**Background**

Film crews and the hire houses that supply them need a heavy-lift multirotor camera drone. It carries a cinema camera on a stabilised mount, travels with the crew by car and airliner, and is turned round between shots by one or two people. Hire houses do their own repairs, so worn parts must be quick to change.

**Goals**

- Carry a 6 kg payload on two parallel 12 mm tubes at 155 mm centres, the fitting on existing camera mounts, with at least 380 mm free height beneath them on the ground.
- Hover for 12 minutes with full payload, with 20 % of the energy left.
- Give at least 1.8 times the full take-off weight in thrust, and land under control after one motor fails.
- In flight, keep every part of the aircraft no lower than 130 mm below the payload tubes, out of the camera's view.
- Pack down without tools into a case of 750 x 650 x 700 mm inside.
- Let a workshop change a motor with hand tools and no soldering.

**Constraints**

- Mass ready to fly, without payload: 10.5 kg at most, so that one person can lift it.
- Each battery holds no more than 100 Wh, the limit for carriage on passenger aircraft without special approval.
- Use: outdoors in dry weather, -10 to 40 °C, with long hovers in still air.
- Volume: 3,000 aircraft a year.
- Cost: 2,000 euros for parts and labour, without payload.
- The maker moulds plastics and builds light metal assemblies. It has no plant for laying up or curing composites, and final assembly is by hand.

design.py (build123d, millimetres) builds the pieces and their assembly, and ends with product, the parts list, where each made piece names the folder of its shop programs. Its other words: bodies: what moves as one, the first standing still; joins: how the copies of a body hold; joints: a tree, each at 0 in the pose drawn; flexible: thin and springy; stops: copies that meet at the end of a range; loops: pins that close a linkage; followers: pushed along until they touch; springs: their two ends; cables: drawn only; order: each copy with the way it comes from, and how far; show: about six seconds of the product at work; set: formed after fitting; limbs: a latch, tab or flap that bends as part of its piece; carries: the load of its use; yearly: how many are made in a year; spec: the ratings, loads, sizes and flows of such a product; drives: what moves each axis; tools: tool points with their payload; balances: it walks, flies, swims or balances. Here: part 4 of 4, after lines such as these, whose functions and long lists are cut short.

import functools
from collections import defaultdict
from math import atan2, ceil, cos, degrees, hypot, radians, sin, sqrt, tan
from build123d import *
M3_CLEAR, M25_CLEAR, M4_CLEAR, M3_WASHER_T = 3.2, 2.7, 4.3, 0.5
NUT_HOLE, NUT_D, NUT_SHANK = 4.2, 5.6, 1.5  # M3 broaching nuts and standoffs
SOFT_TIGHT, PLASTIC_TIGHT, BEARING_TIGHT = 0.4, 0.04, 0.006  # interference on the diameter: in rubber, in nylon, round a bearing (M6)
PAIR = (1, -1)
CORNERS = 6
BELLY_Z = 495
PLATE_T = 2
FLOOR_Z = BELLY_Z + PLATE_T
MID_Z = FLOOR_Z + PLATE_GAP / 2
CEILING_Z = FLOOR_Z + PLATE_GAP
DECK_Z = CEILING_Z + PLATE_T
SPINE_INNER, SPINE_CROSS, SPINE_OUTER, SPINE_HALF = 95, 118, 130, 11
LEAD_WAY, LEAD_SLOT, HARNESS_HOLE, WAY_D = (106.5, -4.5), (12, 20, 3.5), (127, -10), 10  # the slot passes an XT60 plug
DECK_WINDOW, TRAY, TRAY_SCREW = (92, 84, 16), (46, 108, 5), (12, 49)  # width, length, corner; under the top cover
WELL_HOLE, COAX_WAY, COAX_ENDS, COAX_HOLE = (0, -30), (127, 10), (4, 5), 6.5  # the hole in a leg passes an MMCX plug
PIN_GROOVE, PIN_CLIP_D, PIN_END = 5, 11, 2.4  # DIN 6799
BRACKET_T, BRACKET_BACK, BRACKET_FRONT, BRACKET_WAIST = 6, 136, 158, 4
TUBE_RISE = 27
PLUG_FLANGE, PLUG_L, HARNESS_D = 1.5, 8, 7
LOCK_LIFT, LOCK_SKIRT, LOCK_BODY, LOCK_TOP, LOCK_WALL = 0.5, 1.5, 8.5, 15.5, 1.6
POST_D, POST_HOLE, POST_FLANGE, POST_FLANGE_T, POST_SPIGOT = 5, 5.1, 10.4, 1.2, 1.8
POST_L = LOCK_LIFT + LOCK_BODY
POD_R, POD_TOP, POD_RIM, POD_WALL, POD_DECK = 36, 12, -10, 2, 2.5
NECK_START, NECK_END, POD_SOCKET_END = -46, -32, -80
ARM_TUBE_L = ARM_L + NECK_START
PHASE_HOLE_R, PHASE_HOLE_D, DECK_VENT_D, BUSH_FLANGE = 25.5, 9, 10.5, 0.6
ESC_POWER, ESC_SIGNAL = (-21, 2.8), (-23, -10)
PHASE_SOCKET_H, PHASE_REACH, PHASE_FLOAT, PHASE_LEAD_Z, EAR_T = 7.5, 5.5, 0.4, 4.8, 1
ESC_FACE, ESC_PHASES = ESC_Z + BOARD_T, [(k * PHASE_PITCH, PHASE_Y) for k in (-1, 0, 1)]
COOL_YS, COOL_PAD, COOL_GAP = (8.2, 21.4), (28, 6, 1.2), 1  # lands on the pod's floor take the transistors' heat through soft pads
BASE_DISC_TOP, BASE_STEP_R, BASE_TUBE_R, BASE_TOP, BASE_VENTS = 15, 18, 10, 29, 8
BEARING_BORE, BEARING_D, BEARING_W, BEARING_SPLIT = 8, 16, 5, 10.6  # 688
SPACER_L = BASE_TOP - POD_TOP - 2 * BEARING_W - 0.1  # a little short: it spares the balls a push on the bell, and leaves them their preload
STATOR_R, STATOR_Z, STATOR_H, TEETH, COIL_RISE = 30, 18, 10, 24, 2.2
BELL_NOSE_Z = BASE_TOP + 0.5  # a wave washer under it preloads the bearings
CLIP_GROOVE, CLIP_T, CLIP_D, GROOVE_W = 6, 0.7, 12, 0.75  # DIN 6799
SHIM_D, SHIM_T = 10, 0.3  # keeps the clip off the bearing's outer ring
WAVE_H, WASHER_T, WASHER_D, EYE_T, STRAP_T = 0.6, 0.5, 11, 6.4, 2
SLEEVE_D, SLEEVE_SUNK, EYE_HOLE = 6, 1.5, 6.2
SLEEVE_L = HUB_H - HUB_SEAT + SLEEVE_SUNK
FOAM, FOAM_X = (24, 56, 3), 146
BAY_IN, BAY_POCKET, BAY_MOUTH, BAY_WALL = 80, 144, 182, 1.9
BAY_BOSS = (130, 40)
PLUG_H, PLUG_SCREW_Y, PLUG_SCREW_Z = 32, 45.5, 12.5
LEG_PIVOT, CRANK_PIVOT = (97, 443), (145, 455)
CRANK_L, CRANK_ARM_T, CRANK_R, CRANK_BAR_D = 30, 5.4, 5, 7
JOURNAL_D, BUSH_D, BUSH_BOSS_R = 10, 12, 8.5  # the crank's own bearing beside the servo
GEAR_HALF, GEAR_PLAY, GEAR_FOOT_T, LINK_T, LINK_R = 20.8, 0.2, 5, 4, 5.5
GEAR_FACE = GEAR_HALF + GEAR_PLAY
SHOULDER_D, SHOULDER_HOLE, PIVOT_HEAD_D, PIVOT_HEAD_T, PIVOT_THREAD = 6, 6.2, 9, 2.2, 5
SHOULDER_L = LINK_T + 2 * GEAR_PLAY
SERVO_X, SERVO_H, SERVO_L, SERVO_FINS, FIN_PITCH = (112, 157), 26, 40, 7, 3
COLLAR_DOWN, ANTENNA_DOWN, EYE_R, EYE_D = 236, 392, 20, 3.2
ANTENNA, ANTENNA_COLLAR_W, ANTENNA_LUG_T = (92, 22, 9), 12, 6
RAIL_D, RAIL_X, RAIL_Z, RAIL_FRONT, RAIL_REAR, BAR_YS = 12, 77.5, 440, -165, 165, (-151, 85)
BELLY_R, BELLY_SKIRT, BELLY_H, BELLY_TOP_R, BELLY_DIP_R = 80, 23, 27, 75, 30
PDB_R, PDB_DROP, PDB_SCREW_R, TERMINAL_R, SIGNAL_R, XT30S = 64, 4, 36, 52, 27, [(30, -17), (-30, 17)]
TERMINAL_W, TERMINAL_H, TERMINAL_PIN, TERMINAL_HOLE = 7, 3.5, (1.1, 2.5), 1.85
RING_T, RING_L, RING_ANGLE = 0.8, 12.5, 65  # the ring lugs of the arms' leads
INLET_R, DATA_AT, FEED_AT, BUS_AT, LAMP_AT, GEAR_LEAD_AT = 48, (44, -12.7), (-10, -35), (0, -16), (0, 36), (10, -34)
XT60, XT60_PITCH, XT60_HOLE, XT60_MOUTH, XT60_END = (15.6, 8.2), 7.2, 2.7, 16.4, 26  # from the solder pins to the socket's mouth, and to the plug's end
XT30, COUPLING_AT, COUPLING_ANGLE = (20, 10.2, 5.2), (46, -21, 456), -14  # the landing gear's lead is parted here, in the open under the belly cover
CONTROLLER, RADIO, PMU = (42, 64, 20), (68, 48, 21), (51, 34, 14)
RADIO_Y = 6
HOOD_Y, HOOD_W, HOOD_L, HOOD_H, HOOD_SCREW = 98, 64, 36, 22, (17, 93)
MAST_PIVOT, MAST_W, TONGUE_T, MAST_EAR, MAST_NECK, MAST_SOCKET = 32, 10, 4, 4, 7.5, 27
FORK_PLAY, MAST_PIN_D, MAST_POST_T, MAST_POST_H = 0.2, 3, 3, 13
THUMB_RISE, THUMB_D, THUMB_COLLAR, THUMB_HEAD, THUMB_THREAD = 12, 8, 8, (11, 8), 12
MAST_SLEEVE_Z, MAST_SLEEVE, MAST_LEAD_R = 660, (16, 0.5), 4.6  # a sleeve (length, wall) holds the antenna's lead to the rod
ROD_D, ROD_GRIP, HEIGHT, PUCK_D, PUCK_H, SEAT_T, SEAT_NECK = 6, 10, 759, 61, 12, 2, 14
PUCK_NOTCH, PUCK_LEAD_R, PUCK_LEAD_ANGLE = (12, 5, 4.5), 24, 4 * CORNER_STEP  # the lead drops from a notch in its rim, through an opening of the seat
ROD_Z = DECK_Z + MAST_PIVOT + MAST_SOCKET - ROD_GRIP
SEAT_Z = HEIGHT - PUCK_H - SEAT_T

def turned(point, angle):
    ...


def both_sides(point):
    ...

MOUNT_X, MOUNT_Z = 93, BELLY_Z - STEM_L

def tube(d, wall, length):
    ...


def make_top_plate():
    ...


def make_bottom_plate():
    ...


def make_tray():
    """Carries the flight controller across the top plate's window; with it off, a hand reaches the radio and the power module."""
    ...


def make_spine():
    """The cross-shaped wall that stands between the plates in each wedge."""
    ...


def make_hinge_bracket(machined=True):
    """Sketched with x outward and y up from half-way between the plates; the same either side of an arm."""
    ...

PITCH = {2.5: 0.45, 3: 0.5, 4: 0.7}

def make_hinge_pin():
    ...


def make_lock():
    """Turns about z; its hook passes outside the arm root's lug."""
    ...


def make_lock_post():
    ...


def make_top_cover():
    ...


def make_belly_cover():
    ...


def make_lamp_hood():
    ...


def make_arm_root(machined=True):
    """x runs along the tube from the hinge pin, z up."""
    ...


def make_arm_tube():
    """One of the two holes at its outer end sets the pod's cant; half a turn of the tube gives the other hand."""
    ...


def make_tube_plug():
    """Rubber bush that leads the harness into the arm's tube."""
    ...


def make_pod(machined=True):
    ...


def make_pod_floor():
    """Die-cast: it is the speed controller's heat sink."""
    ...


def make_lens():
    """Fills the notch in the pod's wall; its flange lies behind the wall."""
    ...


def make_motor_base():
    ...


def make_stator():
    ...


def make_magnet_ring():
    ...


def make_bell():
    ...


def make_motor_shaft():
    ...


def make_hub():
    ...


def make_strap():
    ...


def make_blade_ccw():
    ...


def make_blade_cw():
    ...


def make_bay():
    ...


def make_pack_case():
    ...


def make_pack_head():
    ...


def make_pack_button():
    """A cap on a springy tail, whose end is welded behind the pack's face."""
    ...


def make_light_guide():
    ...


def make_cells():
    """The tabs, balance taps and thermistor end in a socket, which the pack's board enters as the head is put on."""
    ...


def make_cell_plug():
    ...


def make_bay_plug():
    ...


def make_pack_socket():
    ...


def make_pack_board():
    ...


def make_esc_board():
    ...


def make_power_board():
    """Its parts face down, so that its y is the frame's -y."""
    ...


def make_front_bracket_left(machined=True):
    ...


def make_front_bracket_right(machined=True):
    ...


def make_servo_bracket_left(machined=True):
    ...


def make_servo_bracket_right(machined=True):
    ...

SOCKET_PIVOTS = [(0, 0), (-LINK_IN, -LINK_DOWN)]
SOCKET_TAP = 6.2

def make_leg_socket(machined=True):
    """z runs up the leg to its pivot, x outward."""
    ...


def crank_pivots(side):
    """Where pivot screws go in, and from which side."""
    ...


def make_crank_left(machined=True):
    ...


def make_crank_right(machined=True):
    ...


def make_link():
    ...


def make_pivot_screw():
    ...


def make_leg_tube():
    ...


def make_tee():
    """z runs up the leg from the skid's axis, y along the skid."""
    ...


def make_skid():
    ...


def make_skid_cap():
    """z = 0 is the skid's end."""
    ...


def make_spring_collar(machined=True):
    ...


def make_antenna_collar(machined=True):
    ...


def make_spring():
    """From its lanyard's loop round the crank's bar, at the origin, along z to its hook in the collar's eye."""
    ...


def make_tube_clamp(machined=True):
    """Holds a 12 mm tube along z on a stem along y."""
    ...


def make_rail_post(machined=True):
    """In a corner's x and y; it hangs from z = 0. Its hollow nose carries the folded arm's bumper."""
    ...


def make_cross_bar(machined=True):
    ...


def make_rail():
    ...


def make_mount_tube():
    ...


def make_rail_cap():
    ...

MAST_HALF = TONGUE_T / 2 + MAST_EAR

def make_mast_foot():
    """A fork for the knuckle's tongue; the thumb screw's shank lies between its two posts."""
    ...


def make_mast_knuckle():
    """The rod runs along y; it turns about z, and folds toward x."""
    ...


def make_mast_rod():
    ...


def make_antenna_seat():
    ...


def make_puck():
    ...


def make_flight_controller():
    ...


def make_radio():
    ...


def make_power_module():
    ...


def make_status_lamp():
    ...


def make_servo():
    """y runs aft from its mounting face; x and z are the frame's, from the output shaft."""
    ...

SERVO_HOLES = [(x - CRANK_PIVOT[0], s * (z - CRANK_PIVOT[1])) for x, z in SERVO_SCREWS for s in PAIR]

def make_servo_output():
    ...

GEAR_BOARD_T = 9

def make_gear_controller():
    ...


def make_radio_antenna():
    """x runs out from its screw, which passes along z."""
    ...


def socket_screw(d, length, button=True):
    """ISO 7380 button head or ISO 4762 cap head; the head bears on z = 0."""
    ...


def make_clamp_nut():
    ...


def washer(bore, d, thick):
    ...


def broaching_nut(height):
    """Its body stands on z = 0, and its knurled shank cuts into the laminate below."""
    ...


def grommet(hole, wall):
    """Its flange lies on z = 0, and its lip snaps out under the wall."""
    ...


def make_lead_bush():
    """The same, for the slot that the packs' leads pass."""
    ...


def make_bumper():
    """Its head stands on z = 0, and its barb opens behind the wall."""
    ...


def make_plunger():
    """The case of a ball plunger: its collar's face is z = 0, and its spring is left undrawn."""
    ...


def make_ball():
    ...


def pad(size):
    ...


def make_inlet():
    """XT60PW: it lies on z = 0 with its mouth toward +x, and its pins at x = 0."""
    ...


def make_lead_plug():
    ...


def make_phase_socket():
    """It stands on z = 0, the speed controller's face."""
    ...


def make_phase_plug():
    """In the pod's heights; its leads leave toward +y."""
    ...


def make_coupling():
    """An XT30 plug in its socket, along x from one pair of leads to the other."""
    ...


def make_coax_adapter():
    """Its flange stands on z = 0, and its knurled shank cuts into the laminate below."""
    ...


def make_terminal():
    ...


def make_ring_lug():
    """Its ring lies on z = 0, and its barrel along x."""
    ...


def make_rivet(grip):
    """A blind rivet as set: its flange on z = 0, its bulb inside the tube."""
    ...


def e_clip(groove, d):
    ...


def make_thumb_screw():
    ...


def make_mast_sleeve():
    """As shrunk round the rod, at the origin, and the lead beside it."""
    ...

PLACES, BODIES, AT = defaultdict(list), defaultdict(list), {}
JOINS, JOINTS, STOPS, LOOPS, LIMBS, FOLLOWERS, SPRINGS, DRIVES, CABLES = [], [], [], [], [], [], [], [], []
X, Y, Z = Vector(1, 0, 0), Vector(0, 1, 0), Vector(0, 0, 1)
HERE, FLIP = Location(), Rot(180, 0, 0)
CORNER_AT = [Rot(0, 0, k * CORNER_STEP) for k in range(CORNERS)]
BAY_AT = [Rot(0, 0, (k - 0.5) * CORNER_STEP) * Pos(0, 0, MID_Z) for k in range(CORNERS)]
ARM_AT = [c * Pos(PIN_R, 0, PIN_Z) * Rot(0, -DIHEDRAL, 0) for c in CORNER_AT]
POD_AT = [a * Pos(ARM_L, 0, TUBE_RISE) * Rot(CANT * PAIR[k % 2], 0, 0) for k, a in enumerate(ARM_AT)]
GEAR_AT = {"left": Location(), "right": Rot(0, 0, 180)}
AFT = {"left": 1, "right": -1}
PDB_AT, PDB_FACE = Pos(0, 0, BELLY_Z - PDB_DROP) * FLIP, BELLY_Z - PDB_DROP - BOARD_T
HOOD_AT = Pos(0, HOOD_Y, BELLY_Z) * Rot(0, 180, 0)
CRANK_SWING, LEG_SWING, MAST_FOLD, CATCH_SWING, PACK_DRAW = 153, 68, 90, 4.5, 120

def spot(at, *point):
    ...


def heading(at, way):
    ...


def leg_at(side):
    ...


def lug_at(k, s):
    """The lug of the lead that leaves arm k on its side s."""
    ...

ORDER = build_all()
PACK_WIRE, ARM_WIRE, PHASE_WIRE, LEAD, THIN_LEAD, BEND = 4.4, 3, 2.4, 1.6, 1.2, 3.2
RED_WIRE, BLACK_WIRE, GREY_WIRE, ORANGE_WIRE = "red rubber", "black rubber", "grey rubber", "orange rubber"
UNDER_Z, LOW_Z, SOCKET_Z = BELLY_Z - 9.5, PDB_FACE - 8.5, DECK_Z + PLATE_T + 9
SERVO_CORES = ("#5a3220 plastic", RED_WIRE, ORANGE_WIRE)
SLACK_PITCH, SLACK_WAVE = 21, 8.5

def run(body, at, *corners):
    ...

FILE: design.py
def cable(d, finish, corners):
    """Straight runs from corner to corner, each corner bent to BEND diameters."""
    way = lambda i: (corners[i + 1][1] - corners[i][1]).normalized()
    through = [(*corners[0], way(0))]
    for i, (body, corner) in enumerate(corners[1:-1]):
        u, v = way(i), way(i + 1)
        angle = radians(u.get_angle(v))
        reach = max(BEND * d * tan(angle / 2), d)
        r, inward, steps = reach / tan(angle / 2), (v - u * u.dot(v)).normalized(), ceil(angle / radians(32))
        for a in (angle * k / steps for k in range(steps + 1)):
            through.append((body, corner + u * (r * sin(a) - reach) + inward * (r - r * cos(a)), u * cos(a) + inward * sin(a)))
    through.append((*corners[-1], way(len(corners) - 2)))
    CABLES.append({"d": d, "finish": finish, "through": [[body, [round(c, 2) for c in point], [round(c, 3) for c in along]] for body, point, along in through]})


def flat_lead(finishes, step, corners):
    """Thin cores side by side."""
    for k, finish in enumerate(finishes):
        cable(THIN_LEAD, finish, [(body, point + step * (THIN_LEAD * (k - (len(finishes) - 1) / 2))) for body, point in corners])


def in_tube(y, z):
    """Through the plug, then in waves along the tube: 50 of slack, which the arm draws on as it folds, and the speed controller as it is taken out of its pod."""
    waves = [(x, y + SLACK_WAVE * PAIR[i % 2], z) for i, x in enumerate(range(2 * SLACK_PITCH, ARM_TUBE_L - SLACK_PITCH, SLACK_PITCH))]
    return [(-12, y, z), (2 * PLUG_L, y, z)] + waves


def wire_arm(k):
    at, arm, pod_at, (x, y) = CORNER_AT[k], f"arm {k + 1}", POD_AT[k], HARNESS_HOLE
    for s in PAIR:
        red = PAIR[k % 2] != s
        pad_x, pad_y = both_sides(ESC_POWER)[not red]
        lane = (110, 8, UNDER_Z) if s > 0 else (104, -17.5, UNDER_Z)
        cable(ARM_WIRE, RED_WIRE if red else BLACK_WIRE,
              run("frame", lug_at(k, s), (RING_L, 0, RING_T / 2), (2 * RING_L, 0, RING_T / 2))
              + run("frame", at, (88, s * 11, UNDER_Z), lane, (x + 1.6 * s, y + 0.8, UNDER_Z), (x + 1.6 * s, y + 0.8, CEILING_Z - 7 - 1.6 * s))
              + run(arm, ARM_AT[k], *in_tube(0.9, TUBE_RISE - 1.6 * s))
              + run(arm, pod_at, (NECK_START, pad_y, 4.7), (pad_x, pad_y, 4.7), (pad_x, pad_y, ESC_FACE)))
    cable(LEAD, GREY_WIRE,
          run("frame", at, (SIGNAL_R, 0, PDB_FACE), (SIGNAL_R, 0, LOW_Z), (42, 10, LOW_Z), (75, 9.5, LOW_Z), (85, 7.6, UNDER_Z - 1), (109, 4.5, UNDER_Z - 1), (x, y - 2.4, UNDER_Z - 2), (x, y - 2.4, CEILING_Z - 7))
          + run(arm, ARM_AT[k], *in_tube(-2.2, TUBE_RISE))
          + run(arm, pod_at, (NECK_START, -5, 1), (NECK_END, -7, 1), (*ESC_SIGNAL, 2), (*ESC_SIGNAL, ESC_FACE)))
    for (x, y), angle in zip(ESC_PHASES, (210, 90, 330)):
        u, v = turned((0.6 * PHASE_WIRE, 0), angle)
        cable(PHASE_WIRE, BLACK_WIRE, run(arm, pod_at, (x, y + 2, PHASE_LEAD_Z), (u, PHASE_HOLE_R + v, PHASE_LEAD_Z), (u, PHASE_HOLE_R + v, STATOR_Z - COIL_RISE)))


def wire_pack(k):
    """From the keyed plugs on the power board, up through the slot and along the bay's wall to its plug."""
    (x, y), plug, z = LEAD_WAY, BAY_POCKET + BAY_WALL, PDB_FACE - XT60[1] / 2
    for s, finish in zip(PAIR, (RED_WIRE, BLACK_WIRE)):
        pole, riser = s * XT60_PITCH / 2, (x - 1.2 - 0.8 * s, y - 2.1 + 2.4 * s)
        cable(PACK_WIRE, finish,
              run("frame", CORNER_AT[k], (INLET_R + XT60_END, pole, z), (INLET_R + XT60_END + 10, pole, z), (*riser, z), (*riser, MID_Z + 5 * s))
              + run("frame", BAY_AT[k], (113.5 - 1.5 * s, 41, 5 * s), (BAY_BOSS[0], 46.3, 5 * s), (plug, 45, 5 * s)))
    riser = (x - 3.5, y - 7.5)
    cable(THIN_LEAD, GREY_WIRE,
          run("frame", CORNER_AT[k], (*DATA_AT, PDB_FACE), (*DATA_AT, LOW_Z), (75, -9.5, LOW_Z), (85, -7.6, UNDER_Z - 1), (*riser, UNDER_Z - 1), (*riser, MID_Z))
          + run("frame", BAY_AT[k], (113, 41, 0), (BAY_BOSS[0], 45.5, 0), (plug, 45, 0)))


def wire_leg(side, s):
    """Two coaxial leads meet at the adapter in the bottom plate; the antenna's passes the leg's pivot on its axis, and runs down inside the leg."""
    socket_y, z = RADIO_Y + RADIO[1] / 2 - 2, FLOOR_Z + 12
    cable(LEAD, BLACK_WIRE,
          run("frame", HERE, (s * 24, socket_y, z), (s * 24, socket_y + 10, z), (s * 42, socket_y + 8, z))
          + run("frame", GEAR_AT[side], (56, 0, z), (84, 0, z), (93, COAX_WAY[1] - 1, z), (118, 19, z), (*COAX_WAY, z), (*COAX_WAY, FLOOR_Z + COAX_ENDS[0])))
    cable(LEAD, BLACK_WIRE,
          run("frame", GEAR_AT[side], (*COAX_WAY, BELLY_Z - COAX_ENDS[1]), (*COAX_WAY, MOUNT_Z - 10), (LEG_PIVOT[0], 0, LEG_PIVOT[1]))
          + run(f"{side} leg", leg_at(side), (0, 0, 20 - ANTENNA_DOWN), (-EYE_R - 10, 0, 20 - ANTENNA_DOWN), (-EYE_R - 10, 0, -ANTENNA_DOWN - ANTENNA_LUG_T / 2)))


def wire_centre():
    frame = lambda *corners: run("frame", HERE, *corners)
    controller, module, radio = CONTROLLER[1] / 2 - 2, RADIO_Y - PMU[1] / 2 + 2, RADIO[1] / 2 - 2
    well, window, low, shelf = WELL_HOLE[1], TRAY[0] / 2 + 10, PDB_FACE - 9, FLOOR_Z + RADIO[2] + 6
    flat_lead((RED_WIRE, BLACK_WIRE), X, frame((*FEED_AT, PDB_FACE), (*FEED_AT, low), (-1, well - 2, low), (-1, well - 2, shelf), (-1, module, shelf)))
    flat_lead((RED_WIRE, BLACK_WIRE), X, frame((6, module, shelf), (6, well + 4, shelf), (6, well + 4, FLOOR_Z + 8), (6, RADIO_Y - radio, FLOOR_Z + 8)))
    cable(LEAD, GREY_WIRE, frame((*BUS_AT, PDB_FACE), (*BUS_AT, low), (1, well + 2, low), (1, well + 2, FLOOR_Z + 12), (-window, -14, CEILING_Z - 8), (-window, -14, SOCKET_Z),
                                 (4 - window, -controller - 12, SOCKET_Z), (-6, -controller - 12, SOCKET_Z), (-6, -controller, SOCKET_Z)))
    cable(LEAD, BLACK_WIRE, frame((12, module, shelf), (12, -20, shelf), (window, -20, shelf), (window, -20, SOCKET_Z), (window, controller + 12, SOCKET_Z), (8, controller + 12, SOCKET_Z), (8, controller, SOCKET_Z)))
    cable(LEAD, BLACK_WIRE, frame((-12, RADIO_Y + radio, FLOOR_Z + 10), (-12, RADIO_Y + radio + 14, FLOOR_Z + 10), (-window, RADIO_Y + radio + 10, shelf), (-window, 12, CEILING_Z - 10), (-window, 12, SOCKET_Z),
                                  (-window, controller + 12, SOCKET_Z), (-8, controller + 12, SOCKET_Z), (-8, controller, SOCKET_Z)))
    # The satellite antenna's lead follows the mast and passes its hinge on the axis.
    deck, beside, drop = DECK_Z + 4, -MAST_HALF - 2.5, turned((PUCK_LEAD_R, 0), PUCK_LEAD_ANGLE)
    cable(ARM_WIRE, BLACK_WIRE, run("mast", Pos(SPINE_CROSS, 0, 0), (*drop, SEAT_Z + SEAT_T + PUCK_NOTCH[2]), (*drop, SEAT_Z - 10), (-MAST_LEAD_R - 2, -6, SEAT_Z - 26), (-MAST_LEAD_R, 0, SEAT_Z - 50),
                                    (-MAST_LEAD_R, 0, ROD_Z + 40), (beside, 0, ROD_Z + 14))
          + frame((SPINE_CROSS + beside, 0, deck), (window + 18, 0, deck), (window + 4, -controller - 20, SOCKET_Z), (8, -controller - 20, SOCKET_Z), (8, -controller, SOCKET_Z)))
    flat_lead((BLACK_WIRE, GREY_WIRE, BLACK_WIRE), X, frame((*LAMP_AT, PDB_FACE), (*LAMP_AT, low)) + run("frame", CORNER_AT[1], (58, 14, low + 1), (BELLY_R - 10, 14, UNDER_Z + 4), (BELLY_R + 6, 14, UNDER_Z + 3))
          + run("frame", HOOD_AT, (-12, 2, HOOD_H + 9), (0, 6, HOOD_H + 9), (0, 6, HOOD_H / 3)) + run("frame", AT["Status lamp-1"], (0, 0, -5)))
    # The gear's controller takes 18 V from an outlet, and drives both servos.
    (x, y), box_y, clear = XT30S[0], -GEAR_FACE - BRACKET_T - GEAR_BOARD_T / 2, BELLY_Z - BELLY_H - 6
    coupling = AT["Gear coupling-1"]
    flat_lead((BLACK_WIRE, RED_WIRE), Y, frame((x, y, PDB_FACE), (x, y, COUPLING_AT[2])) + run("frame", coupling, (0, 0, 0)))
    flat_lead((BLACK_WIRE, RED_WIRE), Y, run("frame", coupling, (XT30[0], 0, 0), (XT30[0] + 10, 0, 0)) + frame((MOUNT_X, box_y - 1.5, clear - 2), (122, box_y - 1.5, 464.5)))
    cable(THIN_LEAD, GREY_WIRE, frame((*GEAR_LEAD_AT, PDB_FACE), (*GEAR_LEAD_AT, low), (x - 2.5, y - 4, low), (x - 2.5, y - 4, clear), (MOUNT_X, box_y + 2, clear), (120, box_y + 2, 467)))
    servo_y, inboard = GEAR_FACE + BRACKET_T + SERVO_L / 2, MOUNT_X - 9
    flat_lead(SERVO_CORES, Z, frame((112, box_y, MOUNT_Z + 2), (104, box_y, MOUNT_Z + 2), (102, box_y - 6, clear + 3), (inboard, box_y - 4, clear + 3), (inboard, servo_y, clear + 3), (SERVO_X[0], servo_y, CRANK_PIVOT[1])))
    flat_lead(SERVO_CORES, Z, frame((112, box_y, MOUNT_Z + 6), (104, box_y, MOUNT_Z + 9), (inboard, -54, MOUNT_Z + 12), (45, -85, MOUNT_Z + 2), (-45, -85, MOUNT_Z + 2), (-inboard, -45, clear + 3),
                                   (-inboard, servo_y, clear + 3), (-SERVO_X[0], servo_y, CRANK_PIVOT[1])))


for k in range(CORNERS):
    wire_arm(k)
    wire_pack(k)
for side, s in AFT.items():
    wire_leg(side, s)
wire_centre()


def copies(name, piece):
    return [at * piece for at in PLACES[name]]


if __name__ == "__main__":
    assembly = Compound(children=[
        *copies("Top plate", make_top_plate()),  # Top plate
        *copies("Bottom plate", make_bottom_plate()),  # Bottom plate
        *copies("Controller tray", make_tray()),  # Controller tray
        *copies("Spine", make_spine()),  # Spine
        *copies("Hinge bracket", make_hinge_bracket()),  # Hinge bracket
        *copies("Hinge pin", make_hinge_pin()),  # Hinge pin
        *copies("Lock", make_lock()),  # Lock
        *copies("Lock post", make_lock_post()),  # Lock post
        *copies("Top cover", make_top_cover()),  # Top cover
        *copies("Belly cover", make_belly_cover()),  # Belly cover
        *copies("Lamp hood", make_lamp_hood()),  # Lamp hood
        *copies("Arm root", make_arm_root()),  # Arm root
        *copies("Arm tube", make_arm_tube()),  # Arm tube
        *copies("Tube plug", make_tube_plug()),  # Tube plug
        *copies("Black pod", make_pod()),  # Black pod
        *copies("Red pod", make_pod()),  # Red pod
        *copies("Black pod floor", make_pod_floor()),  # Black pod floor
        *copies("Red pod floor", make_pod_floor()),  # Red pod floor
        *copies("Lens", make_lens()),  # Lens
        *copies("Speed controller", make_esc_board()),  # Speed controller
        *copies("Motor base", make_motor_base()),  # Motor base
        *copies("Bell", make_bell()),  # Bell
        *copies("Motor shaft", make_motor_shaft()),  # Motor shaft
        *copies("Hub", make_hub()),  # Hub
        *copies("Strap", make_strap()),  # Strap
        *copies("Blade CCW", make_blade_ccw()),  # Blade CCW
        *copies("Blade CW", make_blade_cw()),  # Blade CW
        *copies("Bay", make_bay()),  # Bay
        *copies("Pack case", make_pack_case()),  # Pack case
        *copies("Pack head", make_pack_head()),  # Pack head
        *copies("Pack button", make_pack_button()),  # Pack button
        *copies("Light guide", make_light_guide()),  # Light guide
        *copies("Pack board", make_pack_board()),  # Pack board
        *copies("Power board", make_power_board()),  # Power board
        *copies("Front bracket left", make_front_bracket_left()),  # Front bracket left
        *copies("Front bracket right", make_front_bracket_right()),  # Front bracket right
        *copies("Servo bracket left", make_servo_bracket_left()),  # Servo bracket left
        *copies("Servo bracket right", make_servo_bracket_right()),  # Servo bracket right
        *copies("Leg socket", make_leg_socket()),  # Leg socket
        *copies("Crank left", make_crank_left()),  # Crank left
        *copies("Crank right", make_crank_right()),  # Crank right
        *copies("Link", make_link()),  # Link
        *copies("Pivot screw", make_pivot_screw()),  # Pivot screw
        *copies("Leg tube", make_leg_tube()),  # Leg tube
        *copies("Tee", make_tee()),  # Tee
        *copies("Skid", make_skid()),  # Skid
        *copies("Skid cap", make_skid_cap()),  # Skid cap
        *copies("Spring collar", make_spring_collar()),  # Spring collar
        *copies("Antenna collar", make_antenna_collar()),  # Antenna collar
        *copies("Tube clamp", make_tube_clamp()),  # Tube clamp
        *copies("Rail post", make_rail_post()),  # Rail post
        *copies("Cross bar", make_cross_bar()),  # Cross bar
        *copies("Rail", make_rail()),  # Rail
        *copies("Mount tube", make_mount_tube()),  # Mount tube
        *copies("Rail cap", make_rail_cap()),  # Rail cap
        *copies("Mast foot", make_mast_foot()),  # Mast foot
        *copies("Mast knuckle", make_mast_knuckle()),  # Mast knuckle
        *copies("Mast rod", make_mast_rod()),  # Mast rod
        *copies("Antenna seat", make_antenna_seat()),  # Antenna seat
        *copies("Stator", make_stator()),  # Stator
        *copies("Magnet ring", make_magnet_ring()),  # Magnet ring
        *copies("Bearing outer ring", washer(BEARING_SPLIT + 0.1, BEARING_D, BEARING_W)),  # Bearing outer ring
        *copies("Bearing inner ring", washer(BEARING_BORE, BEARING_SPLIT, BEARING_W)),  # Bearing inner ring
        *copies("Shaft clip", e_clip(CLIP_GROOVE, CLIP_D)),  # Shaft clip
        *copies("Pin clip", e_clip(PIN_GROOVE, PIN_CLIP_D)),  # Pin clip
        *copies("Shaft shim", washer(BEARING_BORE + 0.1, SHIM_D, SHIM_T)),  # Shaft shim
        *copies("Bearing spacer", washer(BEARING_BORE + 0.1, SHIM_D, SPACER_L)),  # Bearing spacer
        *copies("Motor spring", washer(BEARING_BORE + 0.2, BEARING_SPLIT - 0.2, BELL_NOSE_Z - BASE_TOP)),  # Motor spring
        *copies("Cooling pad", pad(COOL_PAD)),  # Cooling pad
        *copies("Plunger", make_plunger()),  # Plunger
        *copies("Plunger ball", make_ball()),  # Plunger ball
        *copies("Bumper", make_bumper()),  # Bumper
        *copies("Crank bush", washer(JOURNAL_D, BUSH_D, BRACKET_T)),  # Crank bush
        *copies("Cells", make_cells()),  # Cells
        *copies("Cell foam", pad(FOAM)),  # Cell foam
        *copies("Cell plug", make_cell_plug()),  # Cell plug
        *copies("Pack inlet", make_inlet()),  # Pack inlet
        *copies("Lead plug", make_lead_plug()),  # Lead plug
        *copies("Phase socket", make_phase_socket()),  # Phase socket
        *copies("Phase plug", make_phase_plug()),  # Phase plug
        *copies("Gear coupling", make_coupling()),  # Gear coupling
        *copies("Coax adapter", make_coax_adapter()),  # Coax adapter
        *copies("Bay plug", make_bay_plug()),  # Bay plug
        *copies("Pack socket", make_pack_socket()),  # Pack socket
        *copies("Flight controller", make_flight_controller()),  # Flight controller
        *copies("Power module", make_power_module()),  # Power module
        *copies("Radio unit", make_radio()),  # Radio unit
        *copies("Satellite antenna", make_puck()),  # Satellite antenna
        *copies("Status lamp", make_status_lamp()),  # Status lamp
        *copies("Gear controller", make_gear_controller()),  # Gear controller
        *copies("Radio antenna", make_radio_antenna()),  # Radio antenna
        *copies("Servo", make_servo()),  # Servo
        *copies("Servo output", make_servo_output()),  # Servo output
        *copies("Leg spring", make_spring()),  # Leg spring
        *copies("Frame screw", socket_screw(3, 8)),  # Frame screw
        *copies("Long frame screw", socket_screw(3, 12)),  # Long frame screw
        *copies("Short screw", socket_screw(3, 6)),  # Short screw
        *copies("Motor screw", socket_screw(3, 8, False)),  # Motor screw
        *copies("Hub screw", socket_screw(3, 22)),  # Hub screw
        *copies("Blade screw", socket_screw(4, 18)),  # Blade screw
        *copies("Post screw", socket_screw(3, 5)),  # Post screw
        *copies("Plug screw", socket_screw(2.5, 8)),  # Plug screw
        *copies("Clamp screw", socket_screw(2.5, 12, False)),  # Clamp screw
        *copies("Plastic screw", socket_screw(3, 10)),  # Plastic screw

        *copies("Long plastic screw", socket_screw(3, 12)),  # Long plastic screw
        *copies("Gear screw", socket_screw(3, 16)),  # Gear screw
        *copies("Pod screw", socket_screw(2.5, 12)),  # Pod screw
        *copies("Board screw", socket_screw(2.5, 8)),  # Board screw
        *copies("Thumb screw", make_thumb_screw()),  # Thumb screw
        *copies("Mast pin", tube(MAST_PIN_D + PLASTIC_TIGHT, 0.6, 2 * MAST_HALF)),  # Mast pin
        *copies("Mast sleeve", make_mast_sleeve()),  # Mast sleeve
        *copies("Clamp nut", make_clamp_nut()),  # Clamp nut
        *copies("Plate nut", broaching_nut(NUT_SHANK)),  # Plate nut
        *copies("Standoff", broaching_nut(PDB_DROP)),  # Standoff
        *copies("Arm terminal", make_terminal()),  # Arm terminal
        *copies("Ring lug", make_ring_lug()),  # Ring lug
        *copies("Blade sleeve", washer(4.1, SLEEVE_D - 0.03, SLEEVE_L)),  # Blade sleeve
        *copies("Blade washer", washer(SLEEVE_D + 0.1, WASHER_D, WASHER_T)),  # Blade washer
        *copies("Blade spring", washer(SLEEVE_D + 0.2, WASHER_D, WAVE_H)),  # Blade spring
        *copies("Wave washer", washer(5.3, 10, LOCK_LIFT)),  # Wave washer
        *copies("Post washer", washer(M3_CLEAR, 7, M3_WASHER_T)),  # Post washer
        *copies("Motor bush", grommet(PHASE_HOLE_D, BASE_DISC_TOP - POD_TOP)),  # Motor bush
        *copies("Harness bush", grommet(WAY_D, PLATE_T)),  # Harness bush
        *copies("Lead bush", make_lead_bush()),  # Lead bush
        *copies("Coax bush", grommet(COAX_HOLE, PLATE_T)),  # Coax bush
        *copies("Pod rivet", make_rivet(3.3)),  # Pod rivet
        *copies("Rivet", make_rivet(3)),  # Rivet
    ])

CARBON, BLACK, GREY, BLADE, RED = "#2e2e31 plastic", "#18181a plastic", "#2a2b2e plastic", "#252528 plastic", "#e0182c plastic"
BLACK_PAINT, RED_PAINT, ANODISED, STEEL, RUBBER = "black paint", "#e0182c paint", "black anodised", "stainless steel", "black rubber"
MOTOR = "frameless brushless outrunner motor 6010, 130 rpm/V, 44 V 25 A"
SERVO = "metal-geared servo with potentiometer, 6 V, 3 N m, 25-tooth spline"
PLUNGER = "press-fit ball plunger 5 x 6 with collar, heavy spring, 7 to 14 N"


def tapped(d, start, reach):
    return {"male": False, "d": d, "pitch": PITCH[d], "from": list(start), "to": list(Vector(start) + reach)}


def crank_threads(side):
    return [tapped(4, (x, s * GEAR_HALF, z), Y * -s * CRANK_ARM_T) for (x, z), s in crank_pivots(side)]


def forming_screw(d, length):
    return {"bought": f"thread-forming button screw for plastics {d} x {length}", "material": "stainless steel 304", "finish": STEEL, "grams": round(d * d * (length + 4) / 200, 1),
            "threads": [{"male": True, "d": d, "pitch": -1, "from": [0, 0, 0], "to": [0, 0, -length]}]}


def spin(degrees_turned):
    return {f"rotor {k + 1}": degrees_turned for k in range(CORNERS)}


def gear(angle):
    return {f"{side} crank": angle for side in GEAR_AT}


product = {
    "name": "Heavy-lift hexacopter",
    "yearly": 3000,
    "pieces": {
        "Top plate": {"folder": "top_plate", "material": "phenolic laminate", "finish": CARBON},
        "Bottom plate": {"folder": "bottom_plate", "material": "phenolic laminate", "finish": CARBON},
        "Controller tray": {"folder": "tray", "material": "phenolic laminate", "finish": CARBON},
        "Spine": {"folder": "spine", "material": "PA6-GF30", "finish": BLACK},
        "Hinge bracket": {"folder": "hinge_bracket", "material": "aluminium A380", "finish": BLACK_PAINT},
        "Hinge pin": {"folder": "hinge_pin", "material": "stainless steel 304", "finish": STEEL},
        "Lock": {"folder": "lock", "material": "PA6-GF30", "finish": RED},
        "Lock post": {"folder": "lock_post", "material": "aluminium 6061-T6", "finish": ANODISED, "threads": [tapped(3, (0, 0, POST_L), Z * -(POST_L + POST_SPIGOT))]},
        "Top cover": {"folder": "top_cover", "material": "PC-ABS", "finish": GREY},
        "Belly cover": {"folder": "belly_cover", "material": "PC-ABS", "finish": GREY},
        "Lamp hood": {"folder": "lamp_hood", "material": "PC-ABS", "finish": BLACK},
        "Arm root": {"folder": "arm_root", "material": "PA6-GF30", "finish": BLACK},
        "Arm tube": {"folder": "arm_tube", "material": "phenolic laminate", "finish": CARBON},
        "Tube plug": {"folder": "tube_plug", "material": "rubber EPDM", "finish": RUBBER},
        "Black pod": {"folder": "pod", "material": "PA6-GF30", "finish": BLACK},
        "Red pod": {"folder": "pod", "material": "PA6-GF30", "finish": RED},
        "Black pod floor": {"folder": "pod_floor", "material": "aluminium A380", "finish": BLACK_PAINT},
        "Red pod floor": {"folder": "pod_floor", "material": "aluminium A380", "finish": RED_PAINT},
        "Lens": {"folder": "lens", "material": "PC", "finish": "white plastic"},
        "Speed controller": {"folder": "esc_board", "material": "FR4", "finish": "black"},
        "Motor base": {"folder": "motor_base", "material": "aluminium 6061-T6", "finish": ANODISED},
        "Bell": {"folder": "bell", "material": "aluminium 6061-T6", "finish": ANODISED},
        "Motor shaft": {"folder": "motor_shaft", "material": "stainless steel 420", "finish": STEEL},
        "Hub": {"folder": "hub", "material": "aluminium 6061-T6", "finish": ANODISED},
        "Strap": {"folder": "strap", "material": "aluminium 5052-H32", "finish": ANODISED},
        "Blade CCW": {"folder": "blade_ccw", "material": "PA6-GF30", "finish": BLADE},
        "Blade CW": {"folder": "blade_cw", "material": "PA6-GF30", "finish": BLADE},
        "Bay": {"folder": "bay", "material": "PC-ABS", "finish": BLACK},
        "Pack case": {"folder": "pack_case", "material": "PC-ABS", "finish": BLACK},
        "Pack head": {"folder": "pack_head", "material": "PC-ABS", "finish": BLACK},
        "Pack button": {"folder": "pack_button", "material": "PC-ABS", "finish": GREY},
        "Light guide": {"folder": "light_guide", "material": "PC", "finish": "white plastic"},
        "Pack board": {"folder": "pack_board", "material": "FR4", "finish": "green"},
        "Power board": {"folder": "power_board", "material": "FR4", "finish": "black"},
        "Front bracket left": {"folder": "front_bracket_left", "material": "PA6-GF30", "finish": BLACK},
        "Front bracket right": {"folder": "front_bracket_right", "material": "PA6-GF30", "finish": BLACK},
        "Servo bracket left": {"folder": "servo_bracket_left", "material": "PA6-GF30", "finish": BLACK},
        "Servo bracket right": {"folder": "servo_bracket_right", "material": "PA6-GF30", "finish": BLACK},
        "Leg socket": {"folder": "leg_socket", "material": "aluminium A380", "finish": BLACK_PAINT, "threads": [tapped(4, (x, s * GEAR_HALF, z), Y * -s * SOCKET_TAP) for x, z in SOCKET_PIVOTS for s in PAIR]},
        "Crank left": {"folder": "crank_left", "material": "aluminium A380", "finish": BLACK_PAINT, "threads": crank_threads(1)},
        "Crank right": {"folder": "crank_right", "material": "aluminium A380", "finish": BLACK_PAINT, "threads": crank_threads(-1)},
        "Link": {"folder": "link", "material": "PA6-GF30", "finish": BLACK},
        "Pivot screw": {"folder": "pivot_screw", "material": "stainless steel 304", "finish": STEEL, "threads": [{"male": True, "d": 4, "pitch": PITCH[4], "from": [0, 0, -SHOULDER_L], "to": [0, 0, -SHOULDER_L - PIVOT_THREAD]}]},
        "Leg tube": {"folder": "leg_tube", "material": "phenolic laminate", "finish": CARBON},
        "Tee": {"folder": "tee", "material": "PA6-GF30", "finish": BLACK},
        "Skid": {"folder": "skid", "material": "phenolic laminate", "finish": CARBON},
        "Skid cap": {"folder": "skid_cap", "material": "rubber EPDM", "finish": RUBBER},
        "Spring collar": {"folder": "spring_collar", "material": "PA6-GF30", "finish": BLACK},
        "Antenna collar": {"folder": "antenna_collar", "material": "PA6-GF30", "finish": BLACK},
        "Tube clamp": {"folder": "tube_clamp", "material": "PA6-GF30", "finish": BLACK},
        "Rail post": {"folder": "rail_post", "material": "PA6-GF30", "finish": BLACK},
        "Cross bar": {"folder": "cross_bar", "material": "PA6-GF30", "finish": BLACK},
        "Rail": {"folder": "rail", "material": "phenolic laminate", "finish": CARBON},
        "Mount tube": {"folder": "mount_tube", "material": "phenolic laminate", "finish": CARBON},
        "Rail cap": {"folder": "rail_cap", "material": "rubber EPDM", "finish": RUBBER},
        "Mast foot": {"folder": "mast_foot", "material": "aluminium 6061-T6", "finish": ANODISED},
        "Mast knuckle": {"folder": "mast_knuckle", "material": "aluminium 6061-T6", "finish": ANODISED, "threads": [tapped(3, (-MAST_W / 2, THUMB_RISE, 0), X * MAST_W)]},
        "Mast rod": {"folder": "mast_rod", "material": "phenolic laminate", "finish": CARBON},
        "Antenna seat": {"folder": "antenna_seat", "material": "PC-ABS", "finish": BLACK},
        "Stator": {"bought": MOTOR, "material": "steel", "finish": "copper", "grams": 110},
        "Magnet ring": {"bought": MOTOR, "material": "steel", "finish": BLACK_PAINT, "grams": 45},
        "Bearing outer ring": {"bought": "BEARING 688"},
        "Bearing inner ring": {"bought": "BEARING 688"},
        "Shaft clip": {"bought": "DIN6799 6"},
        "Pin clip": {"bought": "DIN6799 5"},
        "Shaft shim": {"bought": "shim ring 8 x 10 x 0.3", "material": "stainless steel 304", "finish": STEEL, "grams": 0.06},
        "Bearing spacer": {"bought": "spacer sleeve 8.1 x 10 x 6.9", "material": "aluminium", "finish": "aluminium", "grams": 0.5},
        "Motor spring": {"bought": "wave washer 8.2 x 10.4 x 0.3, two waves, free height 0.85, 15 N fitted", "material": "spring steel", "finish": STEEL, "grams": 0.08},
        "Cooling pad": {"bought": "self-adhesive thermal gap pad 28 x 6 x 1.2, 5 W/mK", "material": "silicone", "finish": "grey rubber", "grams": 0.6},
        "Plunger": {"bought": PLUNGER, "material": "stainless steel 304", "finish": STEEL, "grams": 0.5},
        "Plunger ball": {"bought": PLUNGER, "material": "stainless steel 420", "finish": STEEL, "grams": 0.3},
        "Bumper": {"bought": "push-in rubber bumper 9 x 5 for a 4 mm hole", "material": "rubber EPDM", "finish": RUBBER, "grams": 0.4},
        "Crank bush": {"bought": "polymer plain bearing 10 x 12 x 6", "material": "PA6-GF30", "finish": GREY, "grams": 0.3},
        "Cells": {"bought": "lithium-polymer cell stack 6S, 22.2 V 4500 mAh, with thermistor and blade socket", "finish": "aluminium", "grams": 520},
        "Cell foam": {"bought": "self-adhesive foam pad 24 x 56 x 3", "material": "foam", "finish": RUBBER, "grams": 0.4},
        "Cell plug": {"bought": "blade connector plug for boards, 2 poles 50 A and 8 signal pins", "material": "PBT-GF30", "finish": BLACK, "grams": 3},
        "Pack inlet": {"bought": "XT60PW-M board connector, 60 A", "material": "PA6", "finish": "yellow plastic", "grams": 4},
        "Lead plug": {"bought": "XT60 cable plug, 60 A", "material": "PA6", "finish": "yellow plastic", "grams": 3.5},
        "Phase socket": {"bought": "keyed bullet socket for boards, 3 poles at 3.5 pitch, 30 A", "material": "PA6", "finish": "yellow plastic", "grams": 1.3},
        "Phase plug": {"bought": "keyed bullet plug with ears, angled, 3 poles at 3.5 pitch, 30 A", "material": "PA6", "finish": "yellow plastic", "grams": 1.8},
        "Gear coupling": {"bought": "XT30 cable plug and socket, 30 A", "material": "PA6", "finish": "yellow plastic", "grams": 2},
        "Coax adapter": {"bought": "MMCX bulkhead adapter, knurled shank", "material": "brass C360", "finish": "brass", "grams": 0.8},
        "Bay plug": {"bought": "blade connector plug, 2 poles 50 A and 8 signal pins", "material": "PBT-GF30", "finish": BLACK, "grams": 6,
                     "threads": [tapped(2.5, (BAY_POCKET + BAY_WALL, PLUG_SCREW_Y, s * PLUG_SCREW_Z), X * 7) for s in PAIR]},
        "Pack socket": {"bought": "blade connector socket, 2 poles 50 A and 8 signal pins", "material": "PBT-GF30", "finish": BLACK, "grams": 9},
        "Flight controller": {"bought": "flight controller with gyros, accelerometers and barometer, 9 V 5 W", "material": "aluminium", "finish": "aluminium", "grams": 66},
        "Power module": {"bought": "power module for the flight controller, 11 to 52 V in, 9 V 3 A out", "material": "aluminium", "finish": "aluminium", "grams": 45},
        "Radio unit": {"bought": "2.4 GHz control and video radio, air unit, 9 V 8 W", "material": "aluminium", "finish": ANODISED, "grams": 70},
        "Satellite antenna": {"bought": "satellite receiver with compass, 9 V 1 W", "material": "ABS", "finish": "white plastic", "grams": 60},
        "Status lamp": {"bought": "status lamp module, 5 V 0.5 W", "material": "PC", "finish": "white plastic", "grams": 12},
        "Gear controller": {"bought": "retract controller for two servos, 18 V in, 6 V 5 A out", "material": "ABS", "finish": BLACK, "grams": 18},
        "Radio antenna": {"bought": "2.4 GHz blade antenna", "material": "ABS", "finish": BLACK, "grams": 14, "threads": [tapped(3, (0, 0, 0), Z * -7)]},
        "Servo": {"bought": SERVO, "material": "aluminium", "finish": "aluminium", "grams": 100, "threads": [tapped(3, (x, 0, z), Y * 6) for x, z in SERVO_HOLES]},
        "Servo output": {"bought": SERVO, "material": "steel", "finish": STEEL, "grams": 5},
        "Leg spring": {"bought": "extension spring 1 x 9, free length 45, with wire lanyard", "material": "stainless steel 304", "finish": STEEL, "grams": 8, "flexible": True},
        "Frame screw": {"bought": "ISO7380 M3x8", "finish": STEEL},
        "Long frame screw": {"bought": "ISO7380 M3x12", "finish": STEEL},
        "Short screw": {"bought": "ISO7380 M3x6", "finish": STEEL},
        "Motor screw": {"bought": "ISO4762 M3x8", "finish": STEEL},
        "Hub screw": {"bought": "ISO7380 M3x22", "finish": STEEL},
        "Blade screw": {"bought": "ISO7380 M4x18", "finish": STEEL},
        "Post screw": {"bought": "ISO7380 M3x5", "finish": STEEL},
        "Plug screw": {"bought": "ISO7380 M2.5x8", "finish": STEEL},
        "Clamp screw": {"bought": "ISO4762 M2.5x12", "finish": STEEL},
        "Plastic screw": forming_screw(3, 10),
        "Long plastic screw": forming_screw(3, 12),
        "Gear screw": forming_screw(3, 16),
        "Pod screw": forming_screw(2.5, 12),
        "Board screw": forming_screw(2.5, 8),
        "Thumb screw": {"bought": "knurled thumb screw with collar M3x12", "material": "stainless steel 304", "finish": "blackened steel", "grams": 9,
                        "threads": [{"male": True, "d": 3, "pitch": 0.5, "from": [0, 0, 0], "to": [0, 0, -THUMB_THREAD]}]},
        "Mast pin": {"bought": "slotted spring pin 3 x 12", "material": "stainless spring steel 301", "finish": STEEL, "grams": 0.4},
        "Mast sleeve": {"bought": "adhesive-lined heat-shrink sleeve 12 x 16", "material": "PVC", "finish": RUBBER, "grams": 0.3},
        "Clamp nut": {"bought": "ISO10511 M2.5", "finish": STEEL},
        "Plate nut": {"bought": "broaching nut M3, knurled shank", "material": "stainless steel 304", "finish": STEEL, "grams": 0.3, "threads": [tapped(3, (0, 0, -NUT_SHANK), Z * 2 * NUT_SHANK)]},
        "Standoff": {"bought": "broaching standoff M3 x 4, knurled shank", "material": "stainless steel 304", "finish": STEEL, "grams": 0.6, "threads": [tapped(3, (0, 0, PDB_DROP), Z * -(PDB_DROP + NUT_SHANK))]},
        "Arm terminal": {"bought": "solder-in screw terminal M3, 7 x 7, 50 A", "material": "brass C360", "finish": "brass", "grams": 1.3, "threads": [tapped(3, (0, 0, TERMINAL_H), Z * -TERMINAL_H)]},
        "Ring lug": {"bought": "crimp ring lug M3 for 2.5 mm2", "material": "copper", "finish": "copper", "grams": 0.6},
        "Blade sleeve": {"bought": "spacer sleeve 4.1 x 6 x 9.5", "material": "stainless steel 304", "finish": STEEL, "grams": 1.1},
        "Blade washer": {"bought": "nylon shim washer 6.1 x 11 x 0.5", "material": "PA6", "finish": "white plastic", "grams": 0.04},
        "Blade spring": {"bought": "wave washer 6.2 x 11 x 0.4, one bow, free height 0.9, 45 N fitted", "material": "spring steel", "finish": STEEL, "grams": 0.2},
        "Wave washer": {"bought": "wave washer 5.3 x 10 x 0.3, one bow, free height 0.85, 30 N fitted", "material": "spring steel", "finish": STEEL, "grams": 0.1},
        "Post washer": {"bought": "ISO7089 M3"},
        "Motor bush": {"bought": "cable grommet for a 9 mm hole", "material": "rubber EPDM", "finish": RUBBER, "grams": 0.2},
        "Harness bush": {"bought": "cable grommet for a 10 mm hole", "material": "rubber EPDM", "finish": RUBBER, "grams": 0.2},
        "Lead bush": {"bought": "cable grommet for a 12 x 20 slot", "material": "rubber EPDM", "finish": RUBBER, "grams": 0.3},
        "Coax bush": {"bought": "cable grommet for a 6.5 mm hole", "material": "rubber EPDM", "finish": RUBBER, "grams": 0.1},
        "Pod rivet": {"bought": "blind rivet 3 x 8", "material": "aluminium", "finish": ANODISED, "grams": 0.2, "set": True},
        "Rivet": {"bought": "blind rivet 3 x 6", "material": "aluminium", "finish": "aluminium", "grams": 0.2, "set": True},
    },
    "bodies": {"frame": BODIES["frame"], **BODIES},
    "joins": JOINS,
    "joints": JOINTS,
    "stops": STOPS,
    "loops": LOOPS,
    "limbs": LIMBS,
    "followers": FOLLOWERS,
    "springs": SPRINGS,
    "drives": DRIVES,
    # Supply: six packs of 22.2 V and 4.5 Ah, each with two 50 A fuses side by side, a cell monitor that trips at 100 A after 1.3 s, a thermistor, a pre-charge path and cut-off switches; the power board joins them as three pairs in series.
    #   44.4 V, 15 A a pair in hover and 50 A for seconds: pack socket, bay plug, 4 mm2 silicone leads, XT60 plug, power board; 2.5 mm2 leads from ring lugs on its terminals through each arm to a speed controller.
    #   With one pair out the other two see 78 A at the most, and stay on. While a pack reports more than 50 A, the power board has the speed controllers ease off, by their report line, and tells the flight controller.
    #   3.3 V, 70 mA: a 1 A converter on the power board, behind a 0.5 A fuse; feeds the board's own controller, and is all that runs during pre-charge.
    #   18 V, 5 A: converter on the power board, behind a 4 A fuse; feeds the two outlets (gear controller, gimbal), each through a fuse of its own.
    #   9 V, 3 A: power module, fed with 44.4 V through a 2 A fuse and a transistor on the power board; feeds the radio and the flight controller, and through that the satellite antenna and (5 V) the status lamp.
    #   12 V and 3.3 V: converter on each speed controller, off below 30 V, for its gate drivers, controller and lamp. 6 V, 5 A: gear controller, for the servos.
    # Motors: three phase leads and a keyed plug, to the socket of the speed controller under each; it senses the rotor's angle on them, so there is no encoder or brake. Three shunts hold it to 25 A, and a 30 A fuse takes a failed one off the bus.
    # Throttles: flight controller, grey bus lead, power board, grey lead in each arm. Packs report on their grey data leads through optocouplers of their own, and the board passes that on by CAN, timed by a crystal.
    # One press on any pack starts the power board through the diodes across the others; the board wakes them all by the command line, closes their switches once their voltages agree and the bus is full, and only then starts the 18 V and 9 V rails.
    # Servos, with their potentiometers: orange leads from the gear controller, which the power board's thin grey lead commands.
    # Gyros and barometer lie in the flight controller; satellite receiver and compass: the mast's lead. Radio antennas: a coaxial lead down each leg.
    # An aircraft has no wired stop button: a radio command stops the motors, and a long press on any pack opens the switches of all six.
    "cables": CABLES,
    "order": ORDER,
    "balances": True,
    "tools": [{"on": "Rail-1", "at": [0, 0, RAIL_Z], "payload_kg": 6}],
    "carries": [{"on": ["Rail-1", "Rail-2"], "newtons": 60}],
    "show": [{"move": spin(720), "seconds": 1, "steady": True}, {"move": {**spin(2880), **gear(CRANK_SWING)}, "seconds": 2, "steady": True}, {"move": spin(3960), "seconds": 1, "steady": True},
             {"move": {**spin(6120), **gear(0)}, "seconds": 2, "steady": True}, {"move": spin(6480), "seconds": 0.5}],
    "spec": {"grams": 9100, "size": [None, None, HEIGHT], "volts": 44.4, "watts": 2000,
             "loads": [{"on": "Motor base-1", "newtons": 50, "way": heading(POD_AT[0], Z), "at": spot(POD_AT[0], 0, 0, BASE_TOP)}],  # a rotor's full thrust
             "work": [{"drive": "left crank", "by": "motor", "out": "left leg", "travel": LEG_SWING, "newtons": 600, "rated": 1500}]},
}
